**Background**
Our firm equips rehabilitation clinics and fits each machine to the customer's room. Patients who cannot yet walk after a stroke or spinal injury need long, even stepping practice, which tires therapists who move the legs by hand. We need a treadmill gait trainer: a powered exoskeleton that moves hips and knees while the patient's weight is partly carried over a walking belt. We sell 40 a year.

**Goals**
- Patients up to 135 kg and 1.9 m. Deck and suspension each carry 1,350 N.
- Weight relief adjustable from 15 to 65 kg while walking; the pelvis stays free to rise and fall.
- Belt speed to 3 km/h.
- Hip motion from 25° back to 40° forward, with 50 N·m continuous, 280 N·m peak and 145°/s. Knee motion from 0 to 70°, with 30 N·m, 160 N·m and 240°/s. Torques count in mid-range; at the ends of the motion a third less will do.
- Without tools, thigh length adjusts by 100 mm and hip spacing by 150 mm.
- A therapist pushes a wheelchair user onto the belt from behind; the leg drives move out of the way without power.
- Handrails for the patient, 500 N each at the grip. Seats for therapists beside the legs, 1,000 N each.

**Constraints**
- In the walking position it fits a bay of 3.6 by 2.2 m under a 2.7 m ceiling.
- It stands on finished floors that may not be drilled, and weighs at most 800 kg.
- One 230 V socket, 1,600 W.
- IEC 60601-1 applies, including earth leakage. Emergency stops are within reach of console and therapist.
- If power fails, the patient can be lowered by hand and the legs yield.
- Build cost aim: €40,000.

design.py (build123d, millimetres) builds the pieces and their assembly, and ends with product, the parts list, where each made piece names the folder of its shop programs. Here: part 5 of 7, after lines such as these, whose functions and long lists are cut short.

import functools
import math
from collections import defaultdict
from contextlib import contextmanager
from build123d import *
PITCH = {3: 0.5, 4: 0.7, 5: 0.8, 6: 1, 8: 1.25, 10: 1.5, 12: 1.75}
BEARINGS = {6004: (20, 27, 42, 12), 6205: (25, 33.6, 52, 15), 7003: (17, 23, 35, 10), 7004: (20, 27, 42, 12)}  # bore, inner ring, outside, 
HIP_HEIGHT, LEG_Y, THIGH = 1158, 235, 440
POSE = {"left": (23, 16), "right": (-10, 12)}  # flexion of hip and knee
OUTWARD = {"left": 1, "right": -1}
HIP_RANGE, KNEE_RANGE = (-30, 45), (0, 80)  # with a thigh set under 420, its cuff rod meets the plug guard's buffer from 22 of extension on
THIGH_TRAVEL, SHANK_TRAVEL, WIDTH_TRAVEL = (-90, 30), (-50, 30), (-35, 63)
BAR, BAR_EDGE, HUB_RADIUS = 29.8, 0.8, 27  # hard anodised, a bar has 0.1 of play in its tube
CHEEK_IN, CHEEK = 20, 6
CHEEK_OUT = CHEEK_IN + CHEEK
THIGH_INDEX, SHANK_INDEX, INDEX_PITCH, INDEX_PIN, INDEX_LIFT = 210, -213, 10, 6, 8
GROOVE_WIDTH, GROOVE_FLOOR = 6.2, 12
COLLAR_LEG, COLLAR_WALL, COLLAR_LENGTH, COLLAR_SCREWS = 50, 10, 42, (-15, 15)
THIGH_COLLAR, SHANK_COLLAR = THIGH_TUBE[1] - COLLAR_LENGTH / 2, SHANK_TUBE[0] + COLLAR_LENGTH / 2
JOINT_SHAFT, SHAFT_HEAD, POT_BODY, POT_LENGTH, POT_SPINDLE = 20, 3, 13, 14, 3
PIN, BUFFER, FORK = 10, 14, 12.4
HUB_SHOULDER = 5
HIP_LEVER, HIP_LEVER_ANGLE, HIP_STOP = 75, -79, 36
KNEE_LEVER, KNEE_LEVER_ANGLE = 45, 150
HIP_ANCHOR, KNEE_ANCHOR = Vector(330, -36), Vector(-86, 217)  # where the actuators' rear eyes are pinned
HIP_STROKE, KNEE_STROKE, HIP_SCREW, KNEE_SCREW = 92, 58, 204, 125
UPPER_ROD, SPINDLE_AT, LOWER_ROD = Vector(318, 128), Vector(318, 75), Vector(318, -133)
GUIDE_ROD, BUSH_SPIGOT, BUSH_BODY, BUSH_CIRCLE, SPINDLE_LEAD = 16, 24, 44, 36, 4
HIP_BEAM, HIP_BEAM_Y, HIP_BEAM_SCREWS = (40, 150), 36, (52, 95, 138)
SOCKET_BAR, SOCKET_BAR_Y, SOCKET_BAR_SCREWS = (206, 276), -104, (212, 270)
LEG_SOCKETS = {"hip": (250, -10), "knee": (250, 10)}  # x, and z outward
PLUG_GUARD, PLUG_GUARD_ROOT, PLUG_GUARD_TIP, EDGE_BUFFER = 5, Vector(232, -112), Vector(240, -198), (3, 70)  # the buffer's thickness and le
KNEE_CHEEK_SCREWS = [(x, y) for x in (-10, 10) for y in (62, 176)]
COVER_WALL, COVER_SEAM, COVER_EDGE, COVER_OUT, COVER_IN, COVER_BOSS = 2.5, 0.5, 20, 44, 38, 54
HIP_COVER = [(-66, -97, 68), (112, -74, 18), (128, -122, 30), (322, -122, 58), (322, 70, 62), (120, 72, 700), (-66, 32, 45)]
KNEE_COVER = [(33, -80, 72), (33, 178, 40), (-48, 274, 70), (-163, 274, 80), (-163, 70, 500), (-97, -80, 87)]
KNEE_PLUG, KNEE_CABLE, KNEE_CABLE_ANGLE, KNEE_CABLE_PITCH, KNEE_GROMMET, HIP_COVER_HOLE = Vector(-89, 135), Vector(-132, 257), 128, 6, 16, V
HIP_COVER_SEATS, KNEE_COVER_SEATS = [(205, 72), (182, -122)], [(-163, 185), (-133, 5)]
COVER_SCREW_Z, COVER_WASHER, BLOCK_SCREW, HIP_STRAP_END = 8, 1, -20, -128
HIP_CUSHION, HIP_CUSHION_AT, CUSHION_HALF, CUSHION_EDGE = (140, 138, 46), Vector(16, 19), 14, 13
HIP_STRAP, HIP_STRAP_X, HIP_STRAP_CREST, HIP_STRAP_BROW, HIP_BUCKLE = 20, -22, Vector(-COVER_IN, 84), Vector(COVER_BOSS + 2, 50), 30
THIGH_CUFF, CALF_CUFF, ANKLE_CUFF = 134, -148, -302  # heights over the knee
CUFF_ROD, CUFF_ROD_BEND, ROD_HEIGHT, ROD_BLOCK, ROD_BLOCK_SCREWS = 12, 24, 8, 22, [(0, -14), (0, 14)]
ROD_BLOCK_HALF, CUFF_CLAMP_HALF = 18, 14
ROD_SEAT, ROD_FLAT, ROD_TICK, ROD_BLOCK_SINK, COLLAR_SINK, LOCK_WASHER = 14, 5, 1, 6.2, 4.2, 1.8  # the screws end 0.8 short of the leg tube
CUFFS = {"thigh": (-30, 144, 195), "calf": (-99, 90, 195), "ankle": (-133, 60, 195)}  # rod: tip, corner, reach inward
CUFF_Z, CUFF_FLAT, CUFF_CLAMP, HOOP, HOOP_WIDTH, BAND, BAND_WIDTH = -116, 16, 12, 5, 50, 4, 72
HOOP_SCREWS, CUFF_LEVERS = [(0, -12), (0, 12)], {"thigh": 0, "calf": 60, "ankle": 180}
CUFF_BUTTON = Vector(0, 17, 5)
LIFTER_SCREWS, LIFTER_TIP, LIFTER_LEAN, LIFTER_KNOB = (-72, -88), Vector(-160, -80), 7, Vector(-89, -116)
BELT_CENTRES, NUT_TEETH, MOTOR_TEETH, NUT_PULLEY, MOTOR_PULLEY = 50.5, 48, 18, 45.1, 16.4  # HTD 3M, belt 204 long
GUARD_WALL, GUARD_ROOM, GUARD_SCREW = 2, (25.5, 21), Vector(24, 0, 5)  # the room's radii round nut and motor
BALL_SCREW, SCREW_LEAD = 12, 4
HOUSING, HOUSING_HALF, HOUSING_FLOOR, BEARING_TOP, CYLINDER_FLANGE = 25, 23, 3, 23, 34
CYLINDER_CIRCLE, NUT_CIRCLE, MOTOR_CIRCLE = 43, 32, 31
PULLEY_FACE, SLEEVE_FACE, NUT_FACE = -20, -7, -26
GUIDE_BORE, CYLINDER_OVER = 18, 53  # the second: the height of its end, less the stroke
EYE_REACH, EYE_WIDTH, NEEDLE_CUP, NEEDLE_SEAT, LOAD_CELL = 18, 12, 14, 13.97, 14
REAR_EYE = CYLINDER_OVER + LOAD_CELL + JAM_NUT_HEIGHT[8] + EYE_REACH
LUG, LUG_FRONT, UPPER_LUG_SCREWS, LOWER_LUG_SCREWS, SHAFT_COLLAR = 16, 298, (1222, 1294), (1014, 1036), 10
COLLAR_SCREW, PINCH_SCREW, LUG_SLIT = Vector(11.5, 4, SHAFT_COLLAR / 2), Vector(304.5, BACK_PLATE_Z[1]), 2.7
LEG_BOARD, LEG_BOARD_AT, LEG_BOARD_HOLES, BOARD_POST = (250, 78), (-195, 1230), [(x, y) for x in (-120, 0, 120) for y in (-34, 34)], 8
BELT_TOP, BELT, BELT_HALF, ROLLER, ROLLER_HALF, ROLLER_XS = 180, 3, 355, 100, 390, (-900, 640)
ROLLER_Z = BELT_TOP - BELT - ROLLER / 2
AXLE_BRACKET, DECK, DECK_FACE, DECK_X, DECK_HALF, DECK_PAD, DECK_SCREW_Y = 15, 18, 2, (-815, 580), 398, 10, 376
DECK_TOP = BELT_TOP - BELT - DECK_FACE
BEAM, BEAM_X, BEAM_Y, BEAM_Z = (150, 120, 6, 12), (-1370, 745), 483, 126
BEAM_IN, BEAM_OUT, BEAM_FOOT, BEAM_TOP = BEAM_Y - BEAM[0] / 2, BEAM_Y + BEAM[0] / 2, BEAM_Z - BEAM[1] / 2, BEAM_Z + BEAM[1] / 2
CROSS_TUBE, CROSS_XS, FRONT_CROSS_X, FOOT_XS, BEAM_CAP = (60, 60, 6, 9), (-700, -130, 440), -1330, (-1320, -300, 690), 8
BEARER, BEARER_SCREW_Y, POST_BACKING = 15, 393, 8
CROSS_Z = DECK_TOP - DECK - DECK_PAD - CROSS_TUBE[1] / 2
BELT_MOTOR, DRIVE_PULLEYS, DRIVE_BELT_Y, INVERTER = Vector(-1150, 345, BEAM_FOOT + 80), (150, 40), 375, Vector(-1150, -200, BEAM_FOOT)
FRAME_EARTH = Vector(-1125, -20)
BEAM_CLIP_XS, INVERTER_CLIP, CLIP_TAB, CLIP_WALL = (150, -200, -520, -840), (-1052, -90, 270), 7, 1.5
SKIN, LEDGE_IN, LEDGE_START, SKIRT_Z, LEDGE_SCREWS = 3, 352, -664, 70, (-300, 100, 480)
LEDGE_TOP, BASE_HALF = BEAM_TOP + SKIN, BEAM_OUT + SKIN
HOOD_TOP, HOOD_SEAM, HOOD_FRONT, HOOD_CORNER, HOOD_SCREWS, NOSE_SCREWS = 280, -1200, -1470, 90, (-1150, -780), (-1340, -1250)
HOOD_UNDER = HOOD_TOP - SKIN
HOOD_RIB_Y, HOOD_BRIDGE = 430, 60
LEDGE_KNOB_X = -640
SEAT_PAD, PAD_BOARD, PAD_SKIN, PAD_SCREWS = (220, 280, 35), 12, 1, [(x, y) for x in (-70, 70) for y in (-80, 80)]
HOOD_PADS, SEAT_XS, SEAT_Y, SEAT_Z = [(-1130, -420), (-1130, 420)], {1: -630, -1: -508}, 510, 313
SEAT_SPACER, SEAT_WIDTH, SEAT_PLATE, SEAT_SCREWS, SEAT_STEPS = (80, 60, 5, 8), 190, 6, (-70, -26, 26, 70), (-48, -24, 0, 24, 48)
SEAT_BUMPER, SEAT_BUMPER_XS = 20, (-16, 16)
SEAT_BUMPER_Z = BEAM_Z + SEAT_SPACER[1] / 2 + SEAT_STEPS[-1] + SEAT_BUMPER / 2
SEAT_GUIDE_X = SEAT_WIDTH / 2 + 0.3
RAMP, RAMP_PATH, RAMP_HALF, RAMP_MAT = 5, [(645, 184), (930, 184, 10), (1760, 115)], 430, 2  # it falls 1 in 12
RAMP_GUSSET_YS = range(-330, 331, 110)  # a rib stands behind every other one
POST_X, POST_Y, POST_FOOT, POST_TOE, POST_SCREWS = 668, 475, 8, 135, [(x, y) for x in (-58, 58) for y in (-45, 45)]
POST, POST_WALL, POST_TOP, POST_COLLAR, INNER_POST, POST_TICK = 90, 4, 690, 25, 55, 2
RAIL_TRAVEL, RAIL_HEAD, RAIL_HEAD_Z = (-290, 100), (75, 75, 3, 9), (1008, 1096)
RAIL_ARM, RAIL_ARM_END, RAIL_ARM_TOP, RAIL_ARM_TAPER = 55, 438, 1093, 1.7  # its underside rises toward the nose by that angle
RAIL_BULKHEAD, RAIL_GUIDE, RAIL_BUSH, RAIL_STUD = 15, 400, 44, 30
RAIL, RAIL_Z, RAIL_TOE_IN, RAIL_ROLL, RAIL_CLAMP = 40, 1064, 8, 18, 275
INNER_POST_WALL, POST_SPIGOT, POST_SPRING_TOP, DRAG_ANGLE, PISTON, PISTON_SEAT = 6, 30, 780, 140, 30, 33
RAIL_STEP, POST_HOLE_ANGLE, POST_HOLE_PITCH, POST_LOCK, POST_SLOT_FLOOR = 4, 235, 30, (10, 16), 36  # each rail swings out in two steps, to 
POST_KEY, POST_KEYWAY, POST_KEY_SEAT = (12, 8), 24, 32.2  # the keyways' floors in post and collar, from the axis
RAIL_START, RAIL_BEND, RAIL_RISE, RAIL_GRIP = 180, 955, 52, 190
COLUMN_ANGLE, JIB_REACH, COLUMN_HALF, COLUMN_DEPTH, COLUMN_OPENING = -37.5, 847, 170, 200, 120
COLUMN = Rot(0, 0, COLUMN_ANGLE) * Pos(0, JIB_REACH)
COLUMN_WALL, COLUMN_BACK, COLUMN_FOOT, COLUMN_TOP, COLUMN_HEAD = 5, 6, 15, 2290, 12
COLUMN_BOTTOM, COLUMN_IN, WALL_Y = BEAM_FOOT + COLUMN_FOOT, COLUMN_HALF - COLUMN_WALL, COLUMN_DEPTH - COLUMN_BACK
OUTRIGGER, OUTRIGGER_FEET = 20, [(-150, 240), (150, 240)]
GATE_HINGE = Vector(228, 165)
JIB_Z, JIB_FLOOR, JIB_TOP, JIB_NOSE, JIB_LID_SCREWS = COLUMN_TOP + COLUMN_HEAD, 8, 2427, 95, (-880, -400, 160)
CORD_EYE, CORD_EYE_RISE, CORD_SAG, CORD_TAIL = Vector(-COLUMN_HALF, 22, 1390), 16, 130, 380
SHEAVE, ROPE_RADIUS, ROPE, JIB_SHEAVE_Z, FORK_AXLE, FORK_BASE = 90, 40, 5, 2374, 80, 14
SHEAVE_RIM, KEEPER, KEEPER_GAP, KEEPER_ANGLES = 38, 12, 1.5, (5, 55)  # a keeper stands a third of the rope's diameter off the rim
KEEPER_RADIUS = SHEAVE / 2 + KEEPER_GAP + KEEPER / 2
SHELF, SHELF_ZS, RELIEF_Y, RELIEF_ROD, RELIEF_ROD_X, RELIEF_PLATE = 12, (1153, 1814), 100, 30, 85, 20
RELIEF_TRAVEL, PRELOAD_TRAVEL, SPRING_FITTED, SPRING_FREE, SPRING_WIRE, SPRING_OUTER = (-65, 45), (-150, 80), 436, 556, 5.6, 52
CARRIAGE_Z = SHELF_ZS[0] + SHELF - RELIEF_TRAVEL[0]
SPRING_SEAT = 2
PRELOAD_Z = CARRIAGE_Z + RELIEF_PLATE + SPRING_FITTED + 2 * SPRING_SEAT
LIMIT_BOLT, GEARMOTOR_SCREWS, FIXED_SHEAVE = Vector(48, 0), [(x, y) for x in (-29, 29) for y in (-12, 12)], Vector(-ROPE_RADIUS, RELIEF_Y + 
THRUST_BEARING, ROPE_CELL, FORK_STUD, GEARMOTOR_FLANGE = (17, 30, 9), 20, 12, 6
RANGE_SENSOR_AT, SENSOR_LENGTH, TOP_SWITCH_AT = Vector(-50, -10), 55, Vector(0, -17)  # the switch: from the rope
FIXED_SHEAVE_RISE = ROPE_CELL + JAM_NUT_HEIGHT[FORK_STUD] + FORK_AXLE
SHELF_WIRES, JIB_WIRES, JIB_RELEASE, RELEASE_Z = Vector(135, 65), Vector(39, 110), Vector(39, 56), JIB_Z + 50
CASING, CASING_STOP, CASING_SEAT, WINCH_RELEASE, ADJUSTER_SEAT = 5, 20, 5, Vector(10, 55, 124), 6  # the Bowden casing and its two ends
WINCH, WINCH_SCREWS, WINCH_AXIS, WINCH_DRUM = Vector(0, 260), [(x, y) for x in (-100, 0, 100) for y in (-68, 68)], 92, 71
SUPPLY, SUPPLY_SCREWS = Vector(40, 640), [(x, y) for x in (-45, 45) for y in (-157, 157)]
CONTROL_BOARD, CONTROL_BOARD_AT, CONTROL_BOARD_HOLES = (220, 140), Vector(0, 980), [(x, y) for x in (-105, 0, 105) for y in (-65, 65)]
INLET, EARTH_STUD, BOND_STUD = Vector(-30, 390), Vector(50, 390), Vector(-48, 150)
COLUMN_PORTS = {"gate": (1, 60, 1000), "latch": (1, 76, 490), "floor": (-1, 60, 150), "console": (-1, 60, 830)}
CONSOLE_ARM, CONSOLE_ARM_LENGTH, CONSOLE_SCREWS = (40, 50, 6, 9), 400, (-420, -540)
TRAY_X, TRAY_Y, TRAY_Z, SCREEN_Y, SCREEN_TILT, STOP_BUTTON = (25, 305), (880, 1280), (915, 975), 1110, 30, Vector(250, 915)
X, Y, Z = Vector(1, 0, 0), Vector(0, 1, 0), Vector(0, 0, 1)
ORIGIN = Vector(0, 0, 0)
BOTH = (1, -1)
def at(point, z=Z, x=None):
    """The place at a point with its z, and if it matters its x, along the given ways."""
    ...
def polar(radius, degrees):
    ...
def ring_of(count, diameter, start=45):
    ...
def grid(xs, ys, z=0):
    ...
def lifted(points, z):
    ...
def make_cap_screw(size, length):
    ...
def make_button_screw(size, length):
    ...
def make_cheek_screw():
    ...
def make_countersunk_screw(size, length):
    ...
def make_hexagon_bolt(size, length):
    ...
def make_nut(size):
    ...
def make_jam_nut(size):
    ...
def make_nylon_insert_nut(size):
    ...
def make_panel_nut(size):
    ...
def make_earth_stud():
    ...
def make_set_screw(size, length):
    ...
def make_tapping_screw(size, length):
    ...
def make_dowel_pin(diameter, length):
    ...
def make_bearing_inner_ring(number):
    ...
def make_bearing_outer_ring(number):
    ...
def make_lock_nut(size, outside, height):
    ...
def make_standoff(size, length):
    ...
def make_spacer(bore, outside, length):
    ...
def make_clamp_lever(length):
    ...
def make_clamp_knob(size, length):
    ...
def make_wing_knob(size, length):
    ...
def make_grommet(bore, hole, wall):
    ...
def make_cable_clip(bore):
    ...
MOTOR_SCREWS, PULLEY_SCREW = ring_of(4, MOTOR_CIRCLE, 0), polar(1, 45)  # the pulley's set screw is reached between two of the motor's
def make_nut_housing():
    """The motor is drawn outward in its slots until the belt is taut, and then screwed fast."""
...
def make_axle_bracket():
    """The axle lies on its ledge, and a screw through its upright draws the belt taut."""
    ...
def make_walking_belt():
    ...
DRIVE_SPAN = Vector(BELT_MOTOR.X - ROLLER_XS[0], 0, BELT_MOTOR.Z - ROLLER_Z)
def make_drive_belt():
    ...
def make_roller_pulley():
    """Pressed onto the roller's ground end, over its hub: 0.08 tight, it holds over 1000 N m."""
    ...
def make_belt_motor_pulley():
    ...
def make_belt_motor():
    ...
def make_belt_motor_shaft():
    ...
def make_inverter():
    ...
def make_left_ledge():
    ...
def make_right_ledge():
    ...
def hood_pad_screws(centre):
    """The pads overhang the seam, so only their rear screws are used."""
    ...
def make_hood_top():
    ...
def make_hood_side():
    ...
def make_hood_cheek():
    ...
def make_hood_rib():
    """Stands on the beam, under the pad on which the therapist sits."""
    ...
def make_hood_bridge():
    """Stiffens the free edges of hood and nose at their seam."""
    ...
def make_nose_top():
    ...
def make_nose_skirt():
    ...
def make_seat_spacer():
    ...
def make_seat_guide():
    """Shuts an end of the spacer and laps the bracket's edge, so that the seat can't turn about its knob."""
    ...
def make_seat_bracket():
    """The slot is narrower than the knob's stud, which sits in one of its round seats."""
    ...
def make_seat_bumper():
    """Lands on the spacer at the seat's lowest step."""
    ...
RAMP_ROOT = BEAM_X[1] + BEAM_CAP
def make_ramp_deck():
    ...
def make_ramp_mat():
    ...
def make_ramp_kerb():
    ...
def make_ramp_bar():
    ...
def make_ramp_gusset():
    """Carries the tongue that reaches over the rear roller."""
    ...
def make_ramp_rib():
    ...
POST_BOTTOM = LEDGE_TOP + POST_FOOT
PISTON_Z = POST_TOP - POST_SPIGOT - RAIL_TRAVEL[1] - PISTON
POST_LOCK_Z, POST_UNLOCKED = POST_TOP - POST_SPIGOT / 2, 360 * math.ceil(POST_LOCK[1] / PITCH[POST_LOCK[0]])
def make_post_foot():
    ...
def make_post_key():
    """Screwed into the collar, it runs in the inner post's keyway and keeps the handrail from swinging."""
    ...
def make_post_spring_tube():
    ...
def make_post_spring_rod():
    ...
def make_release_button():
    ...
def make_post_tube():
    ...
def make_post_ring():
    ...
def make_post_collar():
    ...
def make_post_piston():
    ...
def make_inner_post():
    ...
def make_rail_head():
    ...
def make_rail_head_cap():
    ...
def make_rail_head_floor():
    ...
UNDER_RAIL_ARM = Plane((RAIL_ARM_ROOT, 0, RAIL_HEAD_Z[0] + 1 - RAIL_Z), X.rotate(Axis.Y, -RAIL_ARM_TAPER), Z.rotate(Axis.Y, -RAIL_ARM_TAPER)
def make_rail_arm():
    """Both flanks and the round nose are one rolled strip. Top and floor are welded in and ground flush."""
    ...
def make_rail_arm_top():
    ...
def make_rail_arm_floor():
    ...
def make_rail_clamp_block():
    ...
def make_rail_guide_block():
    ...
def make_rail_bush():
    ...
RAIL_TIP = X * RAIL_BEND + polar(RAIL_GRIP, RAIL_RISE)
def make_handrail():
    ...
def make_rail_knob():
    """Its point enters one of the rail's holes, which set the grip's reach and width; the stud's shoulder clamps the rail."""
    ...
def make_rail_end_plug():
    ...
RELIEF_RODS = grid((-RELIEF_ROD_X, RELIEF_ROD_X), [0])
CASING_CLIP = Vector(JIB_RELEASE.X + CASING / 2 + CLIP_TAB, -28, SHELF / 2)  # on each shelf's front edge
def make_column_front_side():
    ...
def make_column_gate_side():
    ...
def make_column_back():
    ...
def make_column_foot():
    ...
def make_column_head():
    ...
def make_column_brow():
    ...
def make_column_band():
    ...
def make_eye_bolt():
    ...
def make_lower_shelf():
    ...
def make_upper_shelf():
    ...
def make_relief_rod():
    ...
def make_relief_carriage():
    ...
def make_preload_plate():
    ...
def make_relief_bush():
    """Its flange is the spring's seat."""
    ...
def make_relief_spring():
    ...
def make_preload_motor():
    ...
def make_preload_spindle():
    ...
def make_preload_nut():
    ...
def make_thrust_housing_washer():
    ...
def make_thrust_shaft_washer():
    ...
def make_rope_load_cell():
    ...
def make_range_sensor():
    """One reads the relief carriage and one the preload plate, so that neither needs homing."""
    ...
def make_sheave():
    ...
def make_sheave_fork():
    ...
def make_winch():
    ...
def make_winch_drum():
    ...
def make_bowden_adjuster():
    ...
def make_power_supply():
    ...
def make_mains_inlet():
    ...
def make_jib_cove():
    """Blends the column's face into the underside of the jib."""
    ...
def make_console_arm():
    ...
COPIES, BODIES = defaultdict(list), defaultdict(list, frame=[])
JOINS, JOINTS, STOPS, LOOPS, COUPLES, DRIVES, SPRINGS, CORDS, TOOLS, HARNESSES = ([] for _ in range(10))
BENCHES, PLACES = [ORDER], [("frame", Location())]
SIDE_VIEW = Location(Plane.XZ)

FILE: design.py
@contextmanager
def on(body=None, place=None):
    """What is put inside belongs to that body, and is measured from that place."""
    PLACES.append((body or PLACES[-1][0], PLACES[-1][1] if place is None else place))
    yield
    PLACES.pop()


def here(place=Location()):
    return PLACES[-1][1] * (place if isinstance(place, Location) else Pos(Vector(place)))


def point(local=ORIGIN):
    return [round(v, 4) for v in here(local).position]


def direction(local):
    return [round(v, 6) for v in here(local).position - here().position]


def step(copies, way, travel=None):
    """way: where it comes from, a list of moves from its place outward, or how it is formed in place."""
    if isinstance(way, str):
        words = {"in_place": way}
    elif isinstance(way, list):
        words = {"path": [direction(move) for move in way]}
    else:
        words = {"from": direction(Vector(way).normalized()), "travel": travel or 60}
    BENCHES[-1].append({"put": list(copies), **words})


@contextmanager
def group(name, way=Z, travel=None):
    """Built aside, then put in as one."""
    BENCHES.append([])
    yield
    steps = BENCHES.pop()
    BENCHES[-1].append({"group": name, "steps": steps})
    step(["@" + name], way, travel)


def join(copy, **joins):
    for kind, others in joins.items():
        JOINS.extend([copy, other, kind] for other in ([others] if isinstance(others, str) else others))


def copy_of(piece, place=Location(), body=None, **joins):
    COPIES[piece.label].append(here(place) * piece)
    name = f"{piece.label}-{len(COPIES[piece.label])}"
    BODIES[body or PLACES[-1][0]].append(name)
    join(name, **joins)
    return name


def put(piece, place=Location(), way=Z, travel=None, body=None, **joins):
    name = copy_of(piece, place, body, **joins)
    step([name], way, travel)
    return name


def put_unit(fixed, moving, body, place=Location(), way=Z, travel=None):
    """The two parts of a bought unit; the second moves with that body."""
    names = [copy_of(fixed, place), copy_of(moving, place, body)]
    step(names, way, travel)
    return names


def fasten(piece, points, way=Z, travel=None, then=None, **joins):
    """Copies that stand at the points with their heads toward the way they come from; then: a second move, out of a housing."""
    names = [copy_of(piece, at(p, way), **joins) for p in points]
    travel = travel or round(piece.bounding_box(optimal=False).size.Z + 5)
    step(names, way if then is None else [way * travel, then], travel)
    return names


def joint(name, kind, parent, moves, place=ORIGIN, axis=Z, **words):
    JOINTS.append({"name": name, "type": kind, "on": parent, "moves": moves, "at": point(place), "axis": direction(axis), **words})


def stops(name, ends, *pairs):
    STOPS.extend({"joint": name, "at": end, "between": list(pair)} for end, pair in zip(ends, pairs * 2))


def loop(first, second, place, axis=Z):
    LOOPS.append({"between": [first, second], "at": point(place), "axis": direction(axis)})


# ---------------------------------------------------------------- fitting: legs


def fit_bearing_pair(hub, hub_body):
    """Two 6004 bearings pressed into a sheave at the origin. Gives their inner rings."""
    rings = []
    for z in (-BEARINGS[6004][3], 0):
        inner, outer = put_unit(make_bearing_inner_ring(6004), make_bearing_outer_ring(6004), hub_body, Z * z)
        join(outer, press=hub)
        rings.append(inner)
    for side in BOTH:
        put(make_joint_spacer(), at(Z * side * BEARINGS[6004][3], Z * side), Z * side)
    return rings


def fit_joint_bearings(hub, hub_body):
    """A hip's or knee's bearings, pressed into its hub from both sides. Gives their inner rings."""
    rings = []
    for side in BOTH:
        inner, outer = put_unit(make_joint_bearing_inner_ring(), make_joint_bearing_outer_ring(), hub_body, at(Z * side * HUB_SHOULDER / 2, Z * side), Z * side)
        join(outer, press=hub)
        rings.append(inner)
        if side > 0:
            put(make_preload_ring(), way=-Z)
    for side in BOTH:
        put(make_hub_spacer(), at(ORIGIN, Z * side), Z * side)
    return rings


def fit_joint_shaft(rings, out=1):
    shaft = put(make_joint_shaft(), at(ORIGIN, Z * out), Z * -out, press=rings)
    fasten(make_lock_nut(JOINT_SHAFT, 32, 6), [Z * out * CHEEK_OUT], Z * out)
    return shaft


def actuator_place(anchor, lug, stroke):
    along = (anchor - lug).normalized()
    return at(anchor - along * (stroke + REAR_EYE), along, Z.cross(along))


def fit_actuator(name, parent, link, anchor, lug, stroke, length, cylinder, way, guard=None):
    """Motor, belt and turning ball nut between an anchor pin on the parent and a lug on the link.

    After a tenth is lost in belt and nut it pushes with 680 N, 3770 N at the peak, at up to 190 mm/s.
    The joints' ratings hold in mid-range; at the ends of the range the levers act a quarter shorter
    """
    case, nut, rotor, screw = (f"{name} {part}" for part in ("actuator", "nut", "rotor", "screw"))
    end = stroke + CYLINDER_OVER
    rear = stroke + REAR_EYE
    front = rear - (anchor - lug).length
    motor_axis = X * BELT_CENTRES
    joint(case, "hinge", parent, case, anchor)
    loop(screw, link, lug)
    place = here(actuator_place(anchor, lug, stroke))
    with group(case, way), on(case, place):
        housing, rings = put(make_nut_housing()), []
        for z in (HOUSING_FLOOR, HOUSING_FLOOR + BEARINGS[7003][3]):
            outer, inner = put_unit(make_nut_bearing_outer_ring(), make_nut_bearing_inner_ring(), nut, Z * z)
            join(outer, press=housing)
            rings.append(inner)
        motor, shaft = put_unit(make_leg_motor(), make_leg_motor_shaft(), rotor, motor_axis + Z * HOUSING_FLOOR)
        fasten(make_cap_screw(3, 8), [motor_axis + q for q in MOTOR_SCREWS], -Z)
        with on(nut):
            put(make_nut_sleeve(), way=-Z, press=rings)
            fasten(make_lock_nut(17, 28, 5), [Z * BEARING_TOP])
            large, ball_nut = put(make_nut_pulley(), way=-Z), put(make_ball_nut(), way=-Z)
            fasten(make_cap_screw(3, 25), lifted(ring_of(4, NUT_CIRCLE), NUT_FACE), -Z)
        with group(f"{name} belt", -Z, 25):  # the loose belt is hung on the small pulley, and slides with it onto the large one
            small, belt = put(make_motor_pulley(), motor_axis, body=rotor), put(make_toothed_belt(), way="threaded")
        fasten(make_set_screw(3, 5), [motor_axis + PULLEY_SCREW * 7.5 - Z * 4], PULLEY_SCREW, body=rotor)
        if guard:
            put(guard, way=-Z)
            for side in BOTH:
                fasten(make_cap_screw(3, 8), [GUARD_SCREW + Y * side * (HOUSING_HALF + 2.5)], Y * side)
        with on(screw):
            ball_screw = put(make_ball_screw(length), Z * (front + EYE_REACH), -Z)
            put(make_screw_guide(), Z * (front + EYE_REACH + length))
        put(cylinder)
        fasten(make_cap_screw(4, 16), lifted(ring_of(4, CYLINDER_CIRCLE), CYLINDER_FLANGE))
        cell = put(make_load_cell(), Z * end)
        put(make_jam_nut(8), Z * (end + LOAD_CELL))  # locks the rear eye once that stands square to the motor
        for body, z, side in ((case, rear, 1), (screw, front, -1)):
            eye = put(make_rod_eye(), at(Z * z, Y, Z * -side), Z * side, body=body)
            put(make_needle_bearing(), at(Z * z, Y), Y, body=body, press=eye)
        for side in BOTH:
            fasten(make_eye_spacer(), [Z * rear], Y * side)
        joint(screw, "slide", case, screw)
        joint(nut, "hinge", case, nut, Z * (HOUSING / 2))
        joint(rotor, "hinge", case, rotor, motor_axis + Z * HOUSING)
    COUPLES.append({"follows": nut, "drive": screw, "ratio": -360 / SCREW_LEAD, "between": [ball_nut, ball_screw], "unit": True})
    COUPLES.append({"follows": rotor, "drive": nut, "between": [small, large], "belt": belt})
    return {"motor": motor, "shaft": shaft, "cell": cell, "place": place}


def fit_hinge_sensor(link, pin_at, arm, rings, hub, out):
    """Closes a hinge: shaft, stop pin with its buffers, potentiometer and its arm."""
    shaft = fit_joint_shaft(rings, out)
    head = Z * -out * (CHEEK_OUT + SHAFT_HEAD)
    pot, spindle = put_unit(make_potentiometer(), make_potentiometer_spindle(), link, at(head, Z * out, pin_at), Z * -out)
    join(pot, glue=shaft)  # with a removable retaining compound, as is its arm
    with on(link):
        pin = put(make_dowel_pin(PIN, 60), at(pin_at - Z * out * 33, Z * out), Z * out, press=hub)
        for side in BOTH:
            put(make_stop_buffer(), at(pin_at + Z * side * CHEEK_IN, Z * side), Z * side, press=pin)
        put(arm, at(head - Z * out * 0.6, Z * -out, pin_at), Z * -out, glue=[spindle, pin])
    return pot


def fit_length_lock(name, collar, height, screw, index, out, bar):
    """Collar and index plunger on a leg tube, with the screw that bears in the bar's groove. Gives the words for its slide, and its stop."""
    heel, body = CHEEK_IN + COLLAR_WALL, PLACES[-1][0]
    put(collar, at(Y * height, Z * out), Z * out)
    fasten(make_cap_screw(5, 10), grid([heel - COLLAR_SINK], [height + y for y in COLLAR_SCREWS]), X)
    clamp, = fasten(screw, [(GROOVE_FLOOR - round(screw.bounding_box().min.Z), height)], X)
    seat, pin = Y * index + Z * out * heel, f"{name} pin"
    plunger = put_unit(make_index_plunger(), make_index_pin(), pin, at(seat, Z * out), Z * out)
    joint(pin, "slide", body, pin, seat, Z * out, range=[0, INDEX_LIFT], holds_by=plunger)
    stops(pin, (0, INDEX_LIFT), plunger)
    return {"after": {pin: INDEX_LIFT}, "holds_by": [clamp, bar]}, (clamp, bar)


def fit_rod_bushes(block, half, height=0):
    for side in BOTH:
        fasten(make_rod_bush(), [(side * half, 0, height)], X * side, press=block)


def fit_rod_block(height, face, out):
    with on(place=here(at((0, height, out * face), Z * out))):
        fit_rod_bushes(put(make_rod_block()), ROD_BLOCK_HALF, ROD_HEIGHT)
        fasten(make_cap_screw(5, 20), lifted(ROD_BLOCK_SCREWS, ROD_BLOCK - ROD_BLOCK_SINK))

def fit_cuff(name, cuff, pieces, height, face, out, lever_angle):
    rod, hoop, band, strap = pieces
    corner, (half, _, _, screw) = CUFFS[cuff][1], cuff_form(cuff)
    centre = Vector(0, height, out * (face + ROD_HEIGHT))
    put(rod, at(centre, Y * out), X)
    put(make_clamp_lever(14), at(centre + Z * out * (ROD_FLAT + 14), Z * out, polar(1, lever_angle)), Z * out)
    with group(f"{name} {cuff} cuff", Z * -out), on(place=here(at((corner, height, out * CUFF_Z), X, Z * -out))):
        fit_rod_bushes(put(make_cuff_clamp()), CUFF_CLAMP_HALF)
        if (name, cuff) == ("left", "ankle"):
            fasten(make_strap_button(), [CUFF_BUTTON], Y)
        with on(place=here(at(Z * -CUFF_CLAMP, -Z))):
            shell, loops = put(hoop), []
            fasten(make_countersunk_screw(4, 12), lifted(HOOP_SCREWS, HOOP))
            for side in BOTH:
                loops.append(put(make_cuff_loop(), at((side * (half + HOOP), 0, screw), X * side, Z), X * side))
                fasten(make_button_screw(4, 6), [(side * (half + HOOP + 1), 0, screw)], X * side)
            put(band, travel=90, glue=shell)  # by hook-and-loop tape, so that it comes off for washing
            put(strap, way="threaded")
    put(make_clamp_lever(14), at((corner + CUFF_ROD / 2 + 14, height, out * CUFF_Z), X, Y.rotate(Axis.X, out * CUFF_LEVERS[cuff])), X)


def fit_covers(halves, seats):
    for half, side in zip(halves, BOTH):
        put(half, way=Z * side)
        for seat in seats:
            with on(place=here(seat * cover_screw(side))):
                put(make_button_screw(4, 10), Z * COVER_WASHER, travel=15, press=put(make_cover_washer(), travel=5))


def leg_places(leg):
    hip_angle, knee_angle = POSE[leg]
    hip = Pos(0, -OUTWARD[leg] * LEG_Y, HIP_HEIGHT) * SIDE_VIEW
    thigh = hip * Rot(0, 0, -hip_angle)
    knee = thigh * Pos(0, -THIGH)
    return hip, thigh, knee, knee * Rot(0, 0, knee_angle)


def leg_lugs(leg):
    return polar(HIP_LEVER, HIP_LEVER_ANGLE - POSE[leg][0]), polar(KNEE_LEVER, KNEE_LEVER_ANGLE + POSE[leg][1])


def fit_hip(leg):
    out, angle = OUTWARD[leg], POSE[leg][0]
    carriage, thigh, name = f"{leg} hip unit", f"{leg} upper thigh", f"{leg} hip"
    lug, seats = leg_lugs(leg)[0], cover_seats(HIP_COVER, HIP_COVER_SEATS)
    with on(carriage, leg_places(leg)[0]):
        bar = put(make_thigh_bar(), Rot(0, 0, -angle), body=thigh)
        rings = fit_joint_bearings(bar, thigh)
        parts = fit_actuator(name, carriage, thigh, HIP_ANCHOR, lug, HIP_STROKE, HIP_SCREW, make_hip_guide_cylinder(), HIP_ANCHOR - lug, make_belt_guard())
        put(make_dowel_pin(PIN, 30), lug - Z * 15, body=thigh, press=bar)
        cheeks = [put(make_hip_cheek(), Z * -CHEEK_OUT, -Z)]
        put(make_hip_beam(), Y * HIP_BEAM_Y)
        put(make_socket_bar(), at(Y * SOCKET_BAR_Y, Z * out))
        for seat in seats:
            put(make_cover_block(), seat)
        parts["bush"], _ = fasten(make_carriage_bush(), [UPPER_ROD, LOWER_ROD])
        parts["nut"] = put(make_width_nut(leg), SPINDLE_AT)
        cheeks.append(put(make_hip_cheek(), Z * CHEEK_IN))
        join(parts["nut"], press=cheeks)
        for side in BOTH:
            fasten(make_countersunk_screw(3, 16), [rod + q for rod in (UPPER_ROD, LOWER_ROD) for q in lifted(ring_of(4, BUSH_CIRCLE), side * CHEEK_OUT)], Z * side)
            fasten(make_button_screw(5, 16), grid(HIP_BEAM_SCREWS, [HIP_BEAM_Y], side * CHEEK_OUT), Z * side)
            fasten(make_button_screw(4, 12), lifted(block_screws(HIP_COVER, HIP_COVER_SEATS), side * CHEEK_OUT), Z * side)
        inboard = Z * -out * (CHEEK_OUT + PLUG_GUARD / 2)
        guard = put(make_plug_guard(), inboard - Z * PLUG_GUARD / 2, Z * -out)
        put(make_edge_buffer(), at(PLUG_GUARD_TIP + inboard, PLUG_GUARD_ROOT - PLUG_GUARD_TIP, -X), -X, 10, glue=guard)
        for side, face, length in ((out, CHEEK_OUT, 12), (-out, CHEEK_OUT + PLUG_GUARD, 20)):
            fasten(make_button_screw(4, length), grid(SOCKET_BAR_SCREWS, [SOCKET_BAR_Y], side * face), Z * side)
        put(make_dowel_pin(PIN, 50), HIP_ANCHOR - Z * 25, press=cheeks)
        parts["pot"] = fit_hinge_sensor(thigh, polar(HIP_STOP, -90 - angle), make_hip_sensor_arm(), rings, bar, out)
        parts["sockets"] = fasten(make_leg_socket(), [(x, SOCKET_BAR_Y - 4, out * z) for x, z in LEG_SOCKETS.values()], -Y)
        joint(name, "hinge", carriage, thigh, axis=-Z, range=[end - angle for end in HIP_RANGE])
    DRIVES.append({"joint": name, "by": [parts["motor"], parts["shaft"]], "rated": 50, "peak": 280, "speed": 145, "brake": False})
    return {**parts, "bar": bar, "cheeks": cheeks}


def fit_knee(leg):
    out, angle = OUTWARD[leg], POSE[leg][1]
    thigh, shank, name = f"{leg} lower thigh", f"{leg} shank", f"{leg} knee"
    lug = leg_lugs(leg)[1]
    head = put(make_shank_head(), Rot(0, 0, angle), body=shank)
    rings = fit_joint_bearings(head, shank)
    parts = fit_actuator(name, thigh, shank, KNEE_ANCHOR, lug, KNEE_STROKE, KNEE_SCREW, make_knee_guide_cylinder(), KNEE_ANCHOR - lug)
    cheeks = [put(make_knee_cheek(), Z * -CHEEK_OUT, -Z)]
    put(make_thigh_tube())
    for seat in cover_seats(KNEE_COVER, KNEE_COVER_SEATS):
        put(make_cover_block(), seat)
    cheeks.append(put(make_knee_cheek(), Z * CHEEK_IN))
    for side in BOTH:
        fasten(make_cheek_screw(), lifted(KNEE_CHEEK_SCREWS, side * CHEEK_OUT), Z * side)
        fasten(make_button_screw(4, 12), lifted(block_screws(KNEE_COVER, KNEE_COVER_SEATS), side * CHEEK_OUT), Z * side)
    put(make_dowel_pin(PIN, 50), KNEE_ANCHOR - Z * 25, press=cheeks)
    parts["pot"] = fit_hinge_sensor(shank, lug, make_knee_sensor_arm(), rings, head, out)
    fit_rod_block(THIGH_CUFF, CHEEK_OUT, out)
    joint(name, "hinge", thigh, shank, range=[end - angle for end in KNEE_RANGE])
    DRIVES.append({"joint": name, "by": [parts["motor"], parts["shaft"]], "rated": 30, "peak": 160, "speed": 240, "brake": False})
    return {**parts, "cheeks": cheeks}


def fit_shank(leg):
    out, shank, lower = OUTWARD[leg], f"{leg} shank", f"{leg} lower shank"
    put(make_shank_tube(), way=-Y)
    put(make_lifter_bracket(), way=-X)
    fasten(make_button_screw(6, 20), grid([-28], LIFTER_SCREWS), -X)
    fasten(make_button_screw(6, 16), grid([CHEEK_IN], LIFTER_SCREWS), X)
    fasten(make_clamp_knob(6, 12), [LIFTER_KNOB + Z * out * 7.5], Z * out)
    with on(place=here(lifter_seat())):
        put(make_lifter_bar())
        fasten(make_button_screw(6, 12), [Z * 3])
    fit_rod_block(CALF_CUFF, CHEEK_IN, out)
    with on(lower):
        bar = put(make_shank_bar(), way=-Y)
        fit_rod_block(ANKLE_CUFF, BAR / 2, out)
    name = f"{leg} shank length"
    collar = make_left_shank_collar() if out > 0 else make_right_shank_collar()
    words, stop = fit_length_lock(name, collar, SHANK_COLLAR, make_drag_screw(), SHANK_INDEX, out, bar)
    joint(name, "slide", shank, lower, Y * SHANK_INDEX, -Y, range=list(SHANK_TRAVEL), **words)
    stops(name, SHANK_TRAVEL, stop)
    return bar


def fit_leg(leg):
    out = OUTWARD[leg]
    hip_place, _, knee_place, shank_place = leg_places(leg)
    hip_halves, knee_halves = {
        "left": lambda: ((make_left_outer_hip_cover(), make_left_inner_hip_cover()), (make_left_outer_knee_cover(), make_left_inner_knee_cover())),
        "right": lambda: ((make_right_inner_hip_cover(), make_right_outer_hip_cover()), (make_right_inner_knee_cover(), make_right_outer_knee_cover())),
    }[leg]()
    hip = fit_hip(leg)
    with on(f"{leg} lower thigh", knee_place):
        with group(f"{leg} lower leg", -Y):
            knee = fit_knee(leg)
            with on(f"{leg} shank", shank_place):
                shank_bar = fit_shank(leg)
        name = f"{leg} thigh length"
        words, stop = fit_length_lock(name, make_index_collar(), THIGH_COLLAR, make_clamp_knob(6, 20), THIGH_INDEX, out, hip["bar"])
        joint(name, "slide", f"{leg} upper thigh", f"{leg} lower thigh", Y * THIGH_INDEX, -Y, range=list(THIGH_TRAVEL), **words)
        stops(name, THIGH_TRAVEL, stop)
        wire_leg(leg, hip, knee)
        fit_covers(knee_halves, cover_seats(KNEE_COVER, KNEE_COVER_SEATS))
        put(make_knee_grommet(), at(KNEE_CABLE, polar(1, KNEE_CABLE_ANGLE), Z), polar(1, KNEE_CABLE_ANGLE), 15, snap=[f"{half.label}-1" for half in knee_halves])
        plug = Plane(on_knee_swell(KNEE_PLUG)).offset(0.15)
        seat, way = (Vector(q.X, q.Y, out * q.Z) for q in (plug.origin, plug.z_dir))
        fasten(make_blanking_plug(), [seat], way, snap=f"{leg.title()} outer knee cover-1")
    with on(f"{leg} hip unit", hip_place):
        fit_covers(hip_halves, cover_seats(HIP_COVER, HIP_COVER_SEATS))
        with group(f"{leg} hip cushion", Z * -out), on(place=here(at(HIP_CUSHION_AT - Z * out * (COVER_IN + CUSHION_HALF), Z * out))):
            foam = put(make_hip_cushion())
            back = put(make_hip_cushion_cover(), glue=[foam, f"{leg.title()} inner hip cover-1"])
            put(make_hip_cushion_cover(), at(ORIGIN, -Z), -Z, sew=back)
        with on(place=here(at(X * HIP_STRAP_X, X * -out, Z * out))), group(f"{leg} hip strap", Y):
            slope = (HIP_STRAP_BROW - HIP_STRAP_CREST).normalized()
            buckle = put(make_hip_strap_buckle(), at(HIP_STRAP_CREST + slope * HIP_BUCKLE, Z.cross(slope), slope))
            strap = put(make_hip_strap(), way="threaded", glue=back)
            join(buckle, clamp=strap)
            put(make_hip_strap_tip(), way=X, sew=strap)
    with on(f"{leg} lower thigh", knee_place):
        fit_cuff(leg, "thigh", (make_thigh_cuff_rod(), make_thigh_cuff_hoop(), make_thigh_cuff_band(), make_thigh_cuff_strap()), THIGH_CUFF, CHEEK_OUT, out, -100)
    with on(f"{leg} shank", shank_place):
        fit_cuff(leg, "calf", (make_calf_cuff_rod(), make_calf_cuff_hoop(), make_calf_cuff_band(), make_calf_cuff_strap()), CALF_CUFF, CHEEK_IN, out, -98)
    with on(f"{leg} lower shank", shank_place):
        fit_cuff(leg, "ankle", (make_ankle_cuff_rod(), make_ankle_cuff_hoop(), make_ankle_cuff_band(), make_ankle_cuff_strap()), ANKLE_CUFF, BAR / 2, out, 195)
        TOOLS.append({"on": shank_bar, "at": point(Y * ANKLE_CUFF), "payload_kg": 5})  # the share of a limp leg that the lowest cuff carries
    return {"hip": hip, "knee": knee}


# ---------------------------------------------------------------- fitting: treadmill and handrails

SIDES = {1: "right", -1: "left"}


def across(y, thickness):
    """The place of a plate drawn in side view that lies from y outward."""
    return Pos(0, y + thickness * (y > 0)) * SIDE_VIEW


def fit_pad(name, board, foam, cover, screws, through):
    """An upholstered pad at the origin, screwed on from behind."""
    with group(name):
        base = put(board)
        put(foam, glue=base)
        put(cover, travel=100, glue=base)  # its hem is also stapled to the board
    fasten(make_tapping_screw(4.8, 13 if through == SKIN else 16), lifted(screws, -through), -Z)


def fit_seat_pad(name, screws, through):
    fit_pad(name, make_seat_pad_board(), make_seat_pad_foam(), make_seat_pad_cover(), screws, through)


def fit_roller(name, x, outward):
    pulley = None
    with on(place=at((x, 0, ROLLER_Z), Y)):
        with group(name, -Y, 140):
            with on(name):
                tube = put(make_roller_tube())
                hubs = [put(make_roller_hub(), at(Z * side * ROLLER_HALF, Z * side), Z * side, weld=tube) for side in BOTH]
                if outward < 0:
                    pulley = put(make_roller_pulley(), Z * DRIVE_BELT_Y, press=tube)
            for side, hub in zip(BOTH, hubs):
                _, outer = put_unit(make_bearing_inner_ring(6205), make_bearing_outer_ring(6205), name, at(Z * side * ROLLER_HALF, Z * -side), Z * side)
                join(outer, press=hub)
            put(make_roller_axle(), travel=2 * BEAM_IN)
            for side in BOTH:
                fasten(make_axle_spacer(), [Z * side * ROLLER_HALF], Z * side, 25)
        joint(name, "hinge", "frame", name)
        fasten(make_cap_screw(8, 60), [(outward * 45, 0, side * (BEAM_IN - AXLE_BRACKET / 2)) for side in BOTH], X * outward)
    return tube, pulley


def fit_treadmill():
    deck_screws, bed = grid(CROSS_XS, (-DECK_SCREW_Y, DECK_SCREW_Y)), CROSS_Z - CROSS_TUBE[1] / 2
    with group("base frame"):
        beams = {1: put(make_right_beam(), (0, BEAM_Y, BEAM_Z))}
        tube = put(make_cross_tube(), (FRONT_CROSS_X, 0, CROSS_Z), -Y, weld=beams[1])
        beams[-1] = put(make_left_beam(), (0, -BEAM_Y, BEAM_Z), -Y, weld=tube)
        for plate in (make_motor_plate(), make_outrigger()):
            put(plate, Z * BEAM_FOOT, -Z, weld=beams.values())
        for side, beam in beams.items():
            put(make_post_backing(), (POST_X, side * POST_Y, BEAM_TOP - BEAM[2]), X, 170, weld=beam)
            for x in CROSS_XS:
                put(make_deck_bearer(), (x, side * BEARER_SCREW_Y, bed), Y * -side, weld=beam)
            put(make_beam_cap(), at((BEAM_X[1], side * BEAM_Y, BEAM_Z), X), X, weld=beam)
            for x, outward in zip(ROLLER_XS, (-1, 1)):
                put(make_axle_bracket(), at((x, side * (BEAM_IN - AXLE_BRACKET / 2), ROLLER_Z), Y * -outward, X * outward), Y * -side, weld=beam)
        for k, q in enumerate(grid(FOOT_XS, (-BEAM_Y, BEAM_Y), BEAM_FOOT) + lifted(in_column(OUTRIGGER_FEET), BEAM_FOOT - OUTRIGGER), 1):
            with group(f"foot {k}", -Z):
                put(make_levelling_foot(), (q.X, q.Y))
                put(make_nut(12), at(q, -Z))
        with group("belt motor", travel=160):
            motor = put_unit(make_belt_motor(), make_belt_motor_shaft(), "belt rotor", BELT_MOTOR)
            small = put(make_belt_motor_pulley(), at((BELT_MOTOR.X, DRIVE_BELT_Y, BELT_MOTOR.Z), Y), Y, body="belt rotor", press=motor[1])  # the key carries the torque
        for q in lifted(under_motors()[0], BEAM_FOOT + 14):
            put(make_nylon_insert_nut(8), q, X * (q.X - BELT_MOTOR.X), 40)
        fasten(make_hexagon_bolt(8, 35), lifted(under_motors()[0], BEAM_FOOT - 10), -Z)
    front, large = fit_roller("belt roller", ROLLER_XS[0], -1)
    rear, _ = fit_roller("idle roller", ROLLER_XS[1], 1)
    drive_belt = put(make_drive_belt(), at((ROLLER_XS[0], DRIVE_BELT_Y, ROLLER_Z), Y, DRIVE_SPAN), "wound")  # endless: hung on the roller before that goes in
    put(make_inverter(), INVERTER, travel=140)
    fasten(make_button_screw(5, 12), lifted(under_motors()[1], BEAM_FOOT + 4))
    fasten(make_earth_stud(), [FRAME_EARTH + Z * (BEAM_FOOT + 1)])
    fasten(make_deck_tube(), grid(CROSS_XS, [0], CROSS_Z), travel=200)
    fasten(make_cap_screw(8, 20), grid(CROSS_XS, (-BEARER_SCREW_Y, BEARER_SCREW_Y), bed + CROSS_TUBE[2]), travel=200)
    fasten(make_deck_pad(), lifted(deck_screws, CROSS_Z + CROSS_TUBE[1] / 2))
    with group("deck"):
        deck = put(make_deck(), Z * DECK_TOP)
        put(make_deck_face(), Z * DECK_TOP, glue=deck)
    fasten(make_countersunk_screw(6, 40), lifted(deck_screws, DECK_TOP))
    belt = put(make_walking_belt(), at((ROLLER_XS[0], 0, ROLLER_Z), Y), "wound")  # endless: rollers, deck tubes and deck are passed through it
    joint("belt rotor", "hinge", "frame", "belt rotor", BELT_MOTOR, Y)
    COUPLES.append({"follows": "belt rotor", "drive": "belt roller", "between": [small, large], "belt": drive_belt})
    COUPLES.append({"follows": "idle roller", "drive": "belt roller", "between": [rear, front], "belt": belt})
    DRIVES.append({"joint": "belt roller", "by": motor, "rated": 20, "peak": 40, "speed": 1400, "brake": False})
    for side, piece in ((1, make_right_ledge()), (-1, make_left_ledge())):
        put(piece, travel=130)
        fasten(make_button_screw(6, 12), grid(LEDGE_SCREWS, [side * BASE_HALF], BEAM_Z), Y * side)
        fasten(make_ledge_knob(), [(LEDGE_KNOB_X, side * BEAM_Y, LEDGE_TOP)])


def fit_hood_and_ramp():
    with group("hood", travel=220):
        top = put(make_hood_top())
        for side in BOTH:
            put(make_hood_side(), across(side * BEAM_OUT, SKIN), -Z, weld=top)
            put(make_hood_cheek(), across(side * LEDGE_IN, SKIN), -Z, weld=top)
            put(make_hood_rib(), across(side * HOOD_RIB_Y, SKIN), -Z, weld=top)
        put(make_hood_bridge(), at(X * HOOD_SEAM, X), -X, weld=top)
        for side, centre in zip((-1, 1), HOOD_PADS):
            with on(place=Pos(*centre, HOOD_TOP)):
                fit_seat_pad(f"{SIDES[side]} hood pad", hood_pad_screws(ORIGIN), SKIN)
    with group("nose", -X, 200):
        skirt = put(make_nose_skirt())
        top = put(make_nose_top(), Z * HOOD_UNDER, weld=skirt)
        put(make_hood_bridge(), at(X * (HOOD_SEAM - 1 - SKIN), X), X, weld=top)
    for side in BOTH:
        fasten(make_button_screw(6, 12), grid(HOOD_SCREWS + NOSE_SCREWS, [side * BASE_HALF], BEAM_Z), Y * side)
        with on(place=at(X * SEAT_XS[side], x=X * side)):
            with group(f"{SIDES[side]} seat spacer", Y):
                spacer = put(make_seat_spacer(), (0, BASE_HALF + SEAT_SPACER[0] / 2, BEAM_Z))
                put(make_nut(10), at((0, BASE_HALF + SEAT_SPACER[0] - SEAT_SPACER[2], BEAM_Z), -Y), X, 110, weld=spacer)
                for edge in BOTH:
                    put(make_seat_guide(), at((edge * (SEAT_GUIDE_X + SEAT_PLATE / 2), BASE_HALF, BEAM_Z), X), X * edge, weld=spacer)
            fasten(make_cap_screw(6, 16), grid(seat_screws(side), [BASE_HALF + SEAT_SPACER[2]], BEAM_Z), Y, 100)
            with group(f"{SIDES[side]} seat"):
                put(make_seat_bracket())
                for piece, proud in ((make_seat_bumper(), 0), (make_button_screw(5, 12), 6)):
                    fasten(piece, grid(SEAT_BUMPER_XS, [BASE_HALF + SEAT_SPACER[0] - proud], SEAT_BUMPER_Z), -Y)
                with on(place=here((0, SEAT_Y, SEAT_Z))):
                    fit_seat_pad(f"{SIDES[side]} seat pad", PAD_SCREWS, SEAT_PLATE)
            fasten(make_wing_knob(10, 22), [(0, BASE_HALF + SEAT_SPACER[0] + SEAT_PLATE, BEAM_Z)], Y)
    with group("ramp", X, 130):
        deck = put(make_ramp_deck())
        bar = put(make_ramp_bar(), at(X * RAMP_ROOT, X), -Z, weld=deck)
        for piece, ys in ((make_ramp_gusset(), RAMP_GUSSET_YS), (make_ramp_rib(), RAMP_GUSSET_YS[::2])):
            for y in ys:
                put(piece, Pos(0, y + RAMP / 2) * SIDE_VIEW, -Z, weld=[deck, bar])
        for side in BOTH:
            put(make_ramp_kerb(), across(side * RAMP_HALF, RAMP), Y * side, weld=deck)
        put(make_ramp_mat(), glue=deck)
    fasten(make_cap_screw(8, 20), grid([RAMP_ROOT + RAMP], (-BEAM_Y, BEAM_Y), BEAM_Z), X)


def fit_handrail(side):
    """As drawn the rails suit legs up to 470 apart; one step out, up to 550; two steps, all."""
    name, centre = f"{SIDES[side]} handrail", Vector(POST_X, side * POST_Y)
    swivel, lock, swing = f"{name} width", f"{name} lock", (0, 2 * RAIL_STEP)
    toed_in, midway = (at(centre, x=polar(1, 180 + side * angle)) for angle in (RAIL_TOE_IN, RAIL_TOE_IN - RAIL_STEP))
    with on(place=at(centre, x=X * side)):
        with group(f"{SIDES[side]} post"):
            foot = put(make_post_foot(), Z * LEDGE_TOP)
            with on(place=midway):
                tube = put(make_post_tube(), weld=foot)
            put(make_post_ring(), Z * POST_BOTTOM, travel=500, glue=tube)
            spring = put_unit(make_post_spring_tube(), make_post_spring_rod(), name, travel=520)
        fasten(make_countersunk_screw(8, 25), lifted(POST_SCREWS, POST_BOTTOM))
    with on(name, toed_in):
        with group(name, travel=610):
            inner = put(make_inner_post())
            cap = put(make_rail_head_cap(), Z * RAIL_HEAD_Z[1], weld=inner)
            head = put(make_rail_head(), way=-Z, travel=600, weld=cap)
            floor = put(make_rail_head_floor(), Z * RAIL_HEAD_Z[0], -Z, 500, weld=[head, inner])
            with group(f"{SIDES[side]} rail arm", X), on(place=here(Z * RAIL_Z)):
                arm = put(make_rail_arm(), weld=head)
                blocks = [put(block, at(X * x, X), -Z, 90, weld=arm) for block, x in ((make_rail_clamp_block(), RAIL_CLAMP), (make_rail_guide_block(), RAIL_GUIDE))]
                put(make_rail_arm_top(), Z * (RAIL_ARM_TOP - RAIL_Z), weld=[arm, head])
                put(make_rail_arm_floor(), Location(UNDER_RAIL_ARM), -Z, weld=[arm, head])
            with group(f"{SIDES[side]} post collar", -Z, 200), on(swivel, here(at(Z * POST_TOP, x=-X))):
                collar = put(make_post_collar())
                put(make_post_key(), at(X * POST_KEY_SEAT, -X, Z))
                fasten(make_countersunk_screw(5, 20), [(POST / 2 + 1, 0, POST_COLLAR / 2)], X)
            piston = put(make_post_piston(), Z * PISTON_Z, -Z)
            for way in (Y, -Y):
                fasten(make_button_screw(6, 12), [way * PISTON_SEAT + Z * (PISTON_Z + PISTON / 2)], way)
            put(make_rail_bush(), at((RAIL_GUIDE - RAIL_BULKHEAD / 2, 0, RAIL_Z), X), X, press=blocks[1])
            with on(place=here(Pos(0, 0, RAIL_Z) * Rot(90 - side * RAIL_ROLL, 0, 0))):
                rail = put(make_handrail(), way=X, travel=270)
                fasten(make_rail_end_plug(), [RAIL_TIP], polar(1, RAIL_RISE), press=rail)
            fasten(make_rail_knob(), [(RAIL_CLAMP, 0, RAIL_Z - RAIL / 2 - RAIL_STUD)], -Z)
        fasten(make_release_button(), [Z * (RAIL_HEAD_Z[1] + SKIN)])
    with on(place=midway):
        stop, = fasten(make_button_screw(6, 8), [polar(POST / 2, DRAG_ANGLE) + Z * POST_LOCK_Z], polar(1, DRAG_ANGLE))
        way, (size, length) = polar(1, POST_HOLE_ANGLE + side * POST_HOLE_PITCH), POST_LOCK
        seat = way * POST / 2 + Z * POST_LOCK_Z
        knob, = fasten(make_clamp_knob(size, length), [seat], way, length + 2, body=lock)
        joint(lock, "screw", swivel, lock, seat, way, pitch=PITCH[size], range=[0, POST_UNLOCKED], comes_out=True)
        joint(swivel, "hinge", "frame", swivel, Z * POST_LOCK_Z, Z * -side, range=list(swing), holds_by=[knob, tube], after={lock: POST_UNLOCKED})
        stops(swivel, swing, (collar, stop))
    with on(swivel, toed_in):
        fasten(make_drag_screw(), [polar(INNER_POST / 2 + 18, DRAG_ANGLE) + Z * (POST_TOP + POST_COLLAR / 2)], polar(1, DRAG_ANGLE), 22)  # takes up the guide's play
    joint(name, "slide", swivel, name, centre + Z * POST_TOP, range=list(RAIL_TRAVEL), holds_by=spring)
    stops(name, RAIL_TRAVEL, (floor, collar), (piston, collar))

# ---------------------------------------------------------------- fitting: column and weight support

WALL, OUT_OF_COLUMN = COLUMN * at(Y * WALL_Y, -Y), Y * -COLUMN_DEPTH


def fit_collar(name, place, shaft, way, travel=None):
    with group(name, way, travel), on(place=here(place)):
        collar = put(make_shaft_collar(), clamp=shaft)
        fasten(make_cap_screw(3, 12), [COLLAR_SCREW], Y)
    return collar


def fit_sheave(name, way, keepers=ring_of(2, 2 * KEEPER_RADIUS, 90)):
    """The keepers go in once the rope is reeved, and hold it in the groove when it is slack."""
    parent = PLACES[-1][0]
    with group(name, way, 110):
        rings = fit_bearing_pair(put(make_sheave(), body=name), name)
    fit_joint_shaft(rings)
    for q in keepers:
        put(make_spacer(6.4, KEEPER, 2 * CHEEK_IN), q - Z * CHEEK_IN, Y if q.Y > 0 else X, 60)
    fasten(make_button_screw(6, 60), lifted(keepers, -CHEEK_OUT), -Z, 61)
    fasten(make_nylon_insert_nut(6), lifted(keepers, CHEEK_OUT))
    joint(name, "hinge", parent, name)


def fit_column_shell():
    foot = put(make_column_foot(), Z * BEAM_FOOT)
    back = put(make_column_back(), at(Y * WALL_Y, -Y), weld=foot)
    shelves = [put(piece, (0, RELIEF_Y, z), -Y, weld=back) for piece, z in zip((make_lower_shelf(), make_upper_shelf()), SHELF_ZS)]
    sides = {side: put(piece, way=X * side, weld=[foot, back, *shelves]) for side, piece in ((1, make_column_gate_side()), (-1, make_column_front_side()))}
    brow = put(make_column_brow(), SIDE_VIEW, -Y, weld=sides.values())
    put(make_column_head(), Z * COLUMN_TOP, weld=[back, *sides.values()])
    put(make_jib_cove(), Z * JIB_Z, -Y, weld=brow)
    plate, _ = (put(piece, GATE_HINGE + Z * z, X, weld=sides[1]) for piece, z in zip((make_gate_latch_plate(), make_gate_bracket()), GATE_BRACKET_ZS))
    put(make_console_arm(), (0, RELIEF_Y, TRAY_Z[0] - CONSOLE_ARM[1] / 2), -X, weld=sides[-1])
    put(make_column_band(), way=-Y, travel=210, glue=sides.values())
    for side, y, z in COLUMN_PORTS.values():
        fasten(make_grommet(30, 36, COLUMN_WALL), [(side * COLUMN_HALF, y, z)], X * side, snap="Column gate side-1" if side > 0 else "Column front side-1")
    put(make_eye_bolt(), at(CORD_EYE, -X, Z), -X)
    for z, shelf in zip(SHELF_ZS, ("Lower shelf-1", "Upper shelf-1")):
        fasten(make_grommet(24, 30, SHELF), [SHELF_WIRES + (0, RELIEF_Y, z + SHELF)], then=OUT_OF_COLUMN - X * 90, snap=shelf)
    return plate


def fit_relief_unit():
    low, high = SHELF_ZS[0] + SHELF, SHELF_ZS[1] + SHELF
    with on(place=COLUMN * Pos(0, RELIEF_Y)):
        with group("spring pack", -Y, 160):
            with on("relief"):
                carriage = put(make_relief_carriage(), Z * CARRIAGE_Z)
                fasten(make_relief_bush(), lifted(RELIEF_RODS, CARRIAGE_Z + RELIEF_PLATE), press=carriage)
                with on(place=here(at(Z * (CARRIAGE_Z + RELIEF_PLATE + FORK_AXLE), X))):
                    put(make_sheave_fork(), way=Y)
                    fit_sheave("moving sheave", Y)
                fasten(make_cap_screw(FORK_STUD, 20), [Z * (CARRIAGE_Z + FORK_STUD + 1)], -Z)
            fasten(make_relief_rod(), lifted(RELIEF_RODS, low), travel=100)
            seats = lifted(RELIEF_RODS, CARRIAGE_Z + RELIEF_PLATE + SPRING_SEAT)
            for spring, seat in zip(fasten(make_relief_spring(), seats, travel=620), seats):
                SPRINGS.append({"copy": spring, "from": ["relief", point(seat)], "to": ["preload", point(seat + Z * SPRING_FITTED)]})
            with group("preload plate", travel=180), on("preload"):
                plate = put(make_preload_plate(), Z * PRELOAD_Z)
                fasten(make_relief_bush(), lifted(RELIEF_RODS, PRELOAD_Z), -Z, press=plate)
                nut = put(make_preload_nut(), Z * PRELOAD_Z, press=plate)
        fasten(make_cap_screw(10, 30), lifted(RELIEF_RODS, SHELF_ZS[0]), -Z, then=OUT_OF_COLUMN)
        fasten(make_cap_screw(10, 30), lifted(RELIEF_RODS, high), then=OUT_OF_COLUMN)
        limit, = fasten(make_cap_screw(10, 160), [LIMIT_BOLT + Z * (CARRIAGE_Z + RELIEF_PLATE + RELIEF_TRAVEL[1])], then=OUT_OF_COLUMN)
        fasten(make_nut(10), [LIMIT_BOLT + Z * SHELF_ZS[0]], -Z, 25, then=OUT_OF_COLUMN)
        # The springs' thrust goes from the spindle through its lock nut and the thrust bearing into the shelf, and not into the gear motor.
        put_unit(make_thrust_housing_washer(), make_thrust_shaft_washer(), "preload spindle", Z * SHELF_ZS[1], -Y, 160)
        thrust_nut = put(make_lock_nut(THRUST_BEARING[0], 28, 5), at(Z * (SHELF_ZS[1] - THRUST_BEARING[2]), -Z), -Y, 160, body="preload spindle")
        motor = put_unit(make_preload_motor(), make_preload_spindle(), "preload spindle", Z * high, travel=780)
        fasten(make_cap_screw(4, 16), lifted(GEARMOTOR_SCREWS, high + GEARMOTOR_FLANGE), then=OUT_OF_COLUMN)
        for name, z, way in (("carriage", SHELF_ZS[0], -Z), ("preload", high, Z)):
            with group(f"{name} sensor", [way * 15, OUT_OF_COLUMN]):
                put(make_range_sensor(), at(RANGE_SENSOR_AT + Z * z - way * SHELF / 2, way))
                put(make_panel_nut(12), at(RANGE_SENSOR_AT + Z * z, way), -way, 20)
        with on("preload spindle"):
            collar = fit_collar("preload collar", Z * (PRELOAD_Z + PRELOAD_TRAVEL[0] - SHAFT_COLLAR), motor[1], [Z * -15, OUT_OF_COLUMN])
        for z in SHELF_ZS:  # the clips for the release's casing
            with on(place=here(at(CASING_CLIP + Z * z, -Y, Z))):
                put(make_standoff(4, 12))
                put(make_cable_clip(CASING), (0, CASING / 2 + CLIP_TAB, 12))
                put(make_button_screw(4, 8), Z * (12 + CLIP_WALL))
        stops("preload", PRELOAD_TRAVEL, (nut, collar), (nut, thrust_nut))
        # The carriage stands where a patient's weight on the rope holds it; with nobody in the vest it rests on the lower shelf
        joint("relief", "slide", "frame", "relief", Z * CARRIAGE_Z, range=list(RELIEF_TRAVEL), holds_by="load")
        stops("relief", RELIEF_TRAVEL, (carriage, "Lower shelf-1"), (carriage, limit))
        joint("preload", "slide", "frame", "preload", Z * PRELOAD_Z, range=list(PRELOAD_TRAVEL))
        joint("preload spindle", "hinge", "frame", "preload spindle", Z * high)
    COUPLES.append({"follows": "preload spindle", "drive": "preload", "ratio": -360 / SPINDLE_LEAD, "between": [motor[1], nut], "unit": True})
    DRIVES.append({"joint": "preload", "by": motor, "rated": 1700, "peak": 3000, "speed": 4, "brake": True})
    with group("fixed block", [Z * 140, Y * -200]), on(place=COLUMN * Pos(FIXED_SHEAVE + Z * high)):
        cell = put(make_rope_load_cell())
        put(make_jam_nut(FORK_STUD), Z * ROPE_CELL)  # locks the fork in the rope's plane
        with on(place=here(at(Z * FIXED_SHEAVE_RISE, Y, -X))):
            put(make_sheave_fork(), way=Y)
            fit_sheave("fixed sheave", Y)
    return cell


def fit_board(board, centre, screws):
    posts = [Vector(centre) + q for q in screws]
    fasten(make_standoff(3, BOARD_POST), posts)
    put(board, Vector(centre) + Z * BOARD_POST)
    fasten(make_cap_screw(3, 8), lifted(posts, BOARD_POST + 1.6))


def fit_column_units():
    with on(place=WALL):
        winch = put_unit(make_winch(), make_winch_drum(), "winch drum", WINCH, travel=210)
        fasten(make_cap_screw(6, 16), [WINCH + Z * 10 + q for q in WINCH_SCREWS], travel=210)
        joint("winch drum", "hinge", "frame", "winch drum", WINCH + (-2 * ROPE_RADIUS, 0, WINCH_AXIS), X, after=UNBUCKLED)
        with group("release adjuster", Y, 25):
            fasten(make_bowden_adjuster(), [WINCH + WINCH_RELEASE + Y * 10], Y)
            put(make_nut(6), at(WINCH + WINCH_RELEASE, Y), -Y, 25)
        put(make_power_supply(), SUPPLY, travel=210)
        fasten(make_button_screw(4, 8), [SUPPLY + Z * 2 + q for q in SUPPLY_SCREWS], travel=210)
        fasten(make_earth_stud(), lifted([EARTH_STUD, BOND_STUD], 1), travel=210)
        put(make_mains_inlet(), at(INLET - Z * COLUMN_BACK, -Z), -Z)
        fasten(make_cap_screw(3, 8), [INLET + (side * 31, 0, -COLUMN_BACK - 3) for side in BOTH], -Z)
        fit_board(make_control_board(), CONTROL_BOARD_AT, CONTROL_BOARD_HOLES)
    return winch
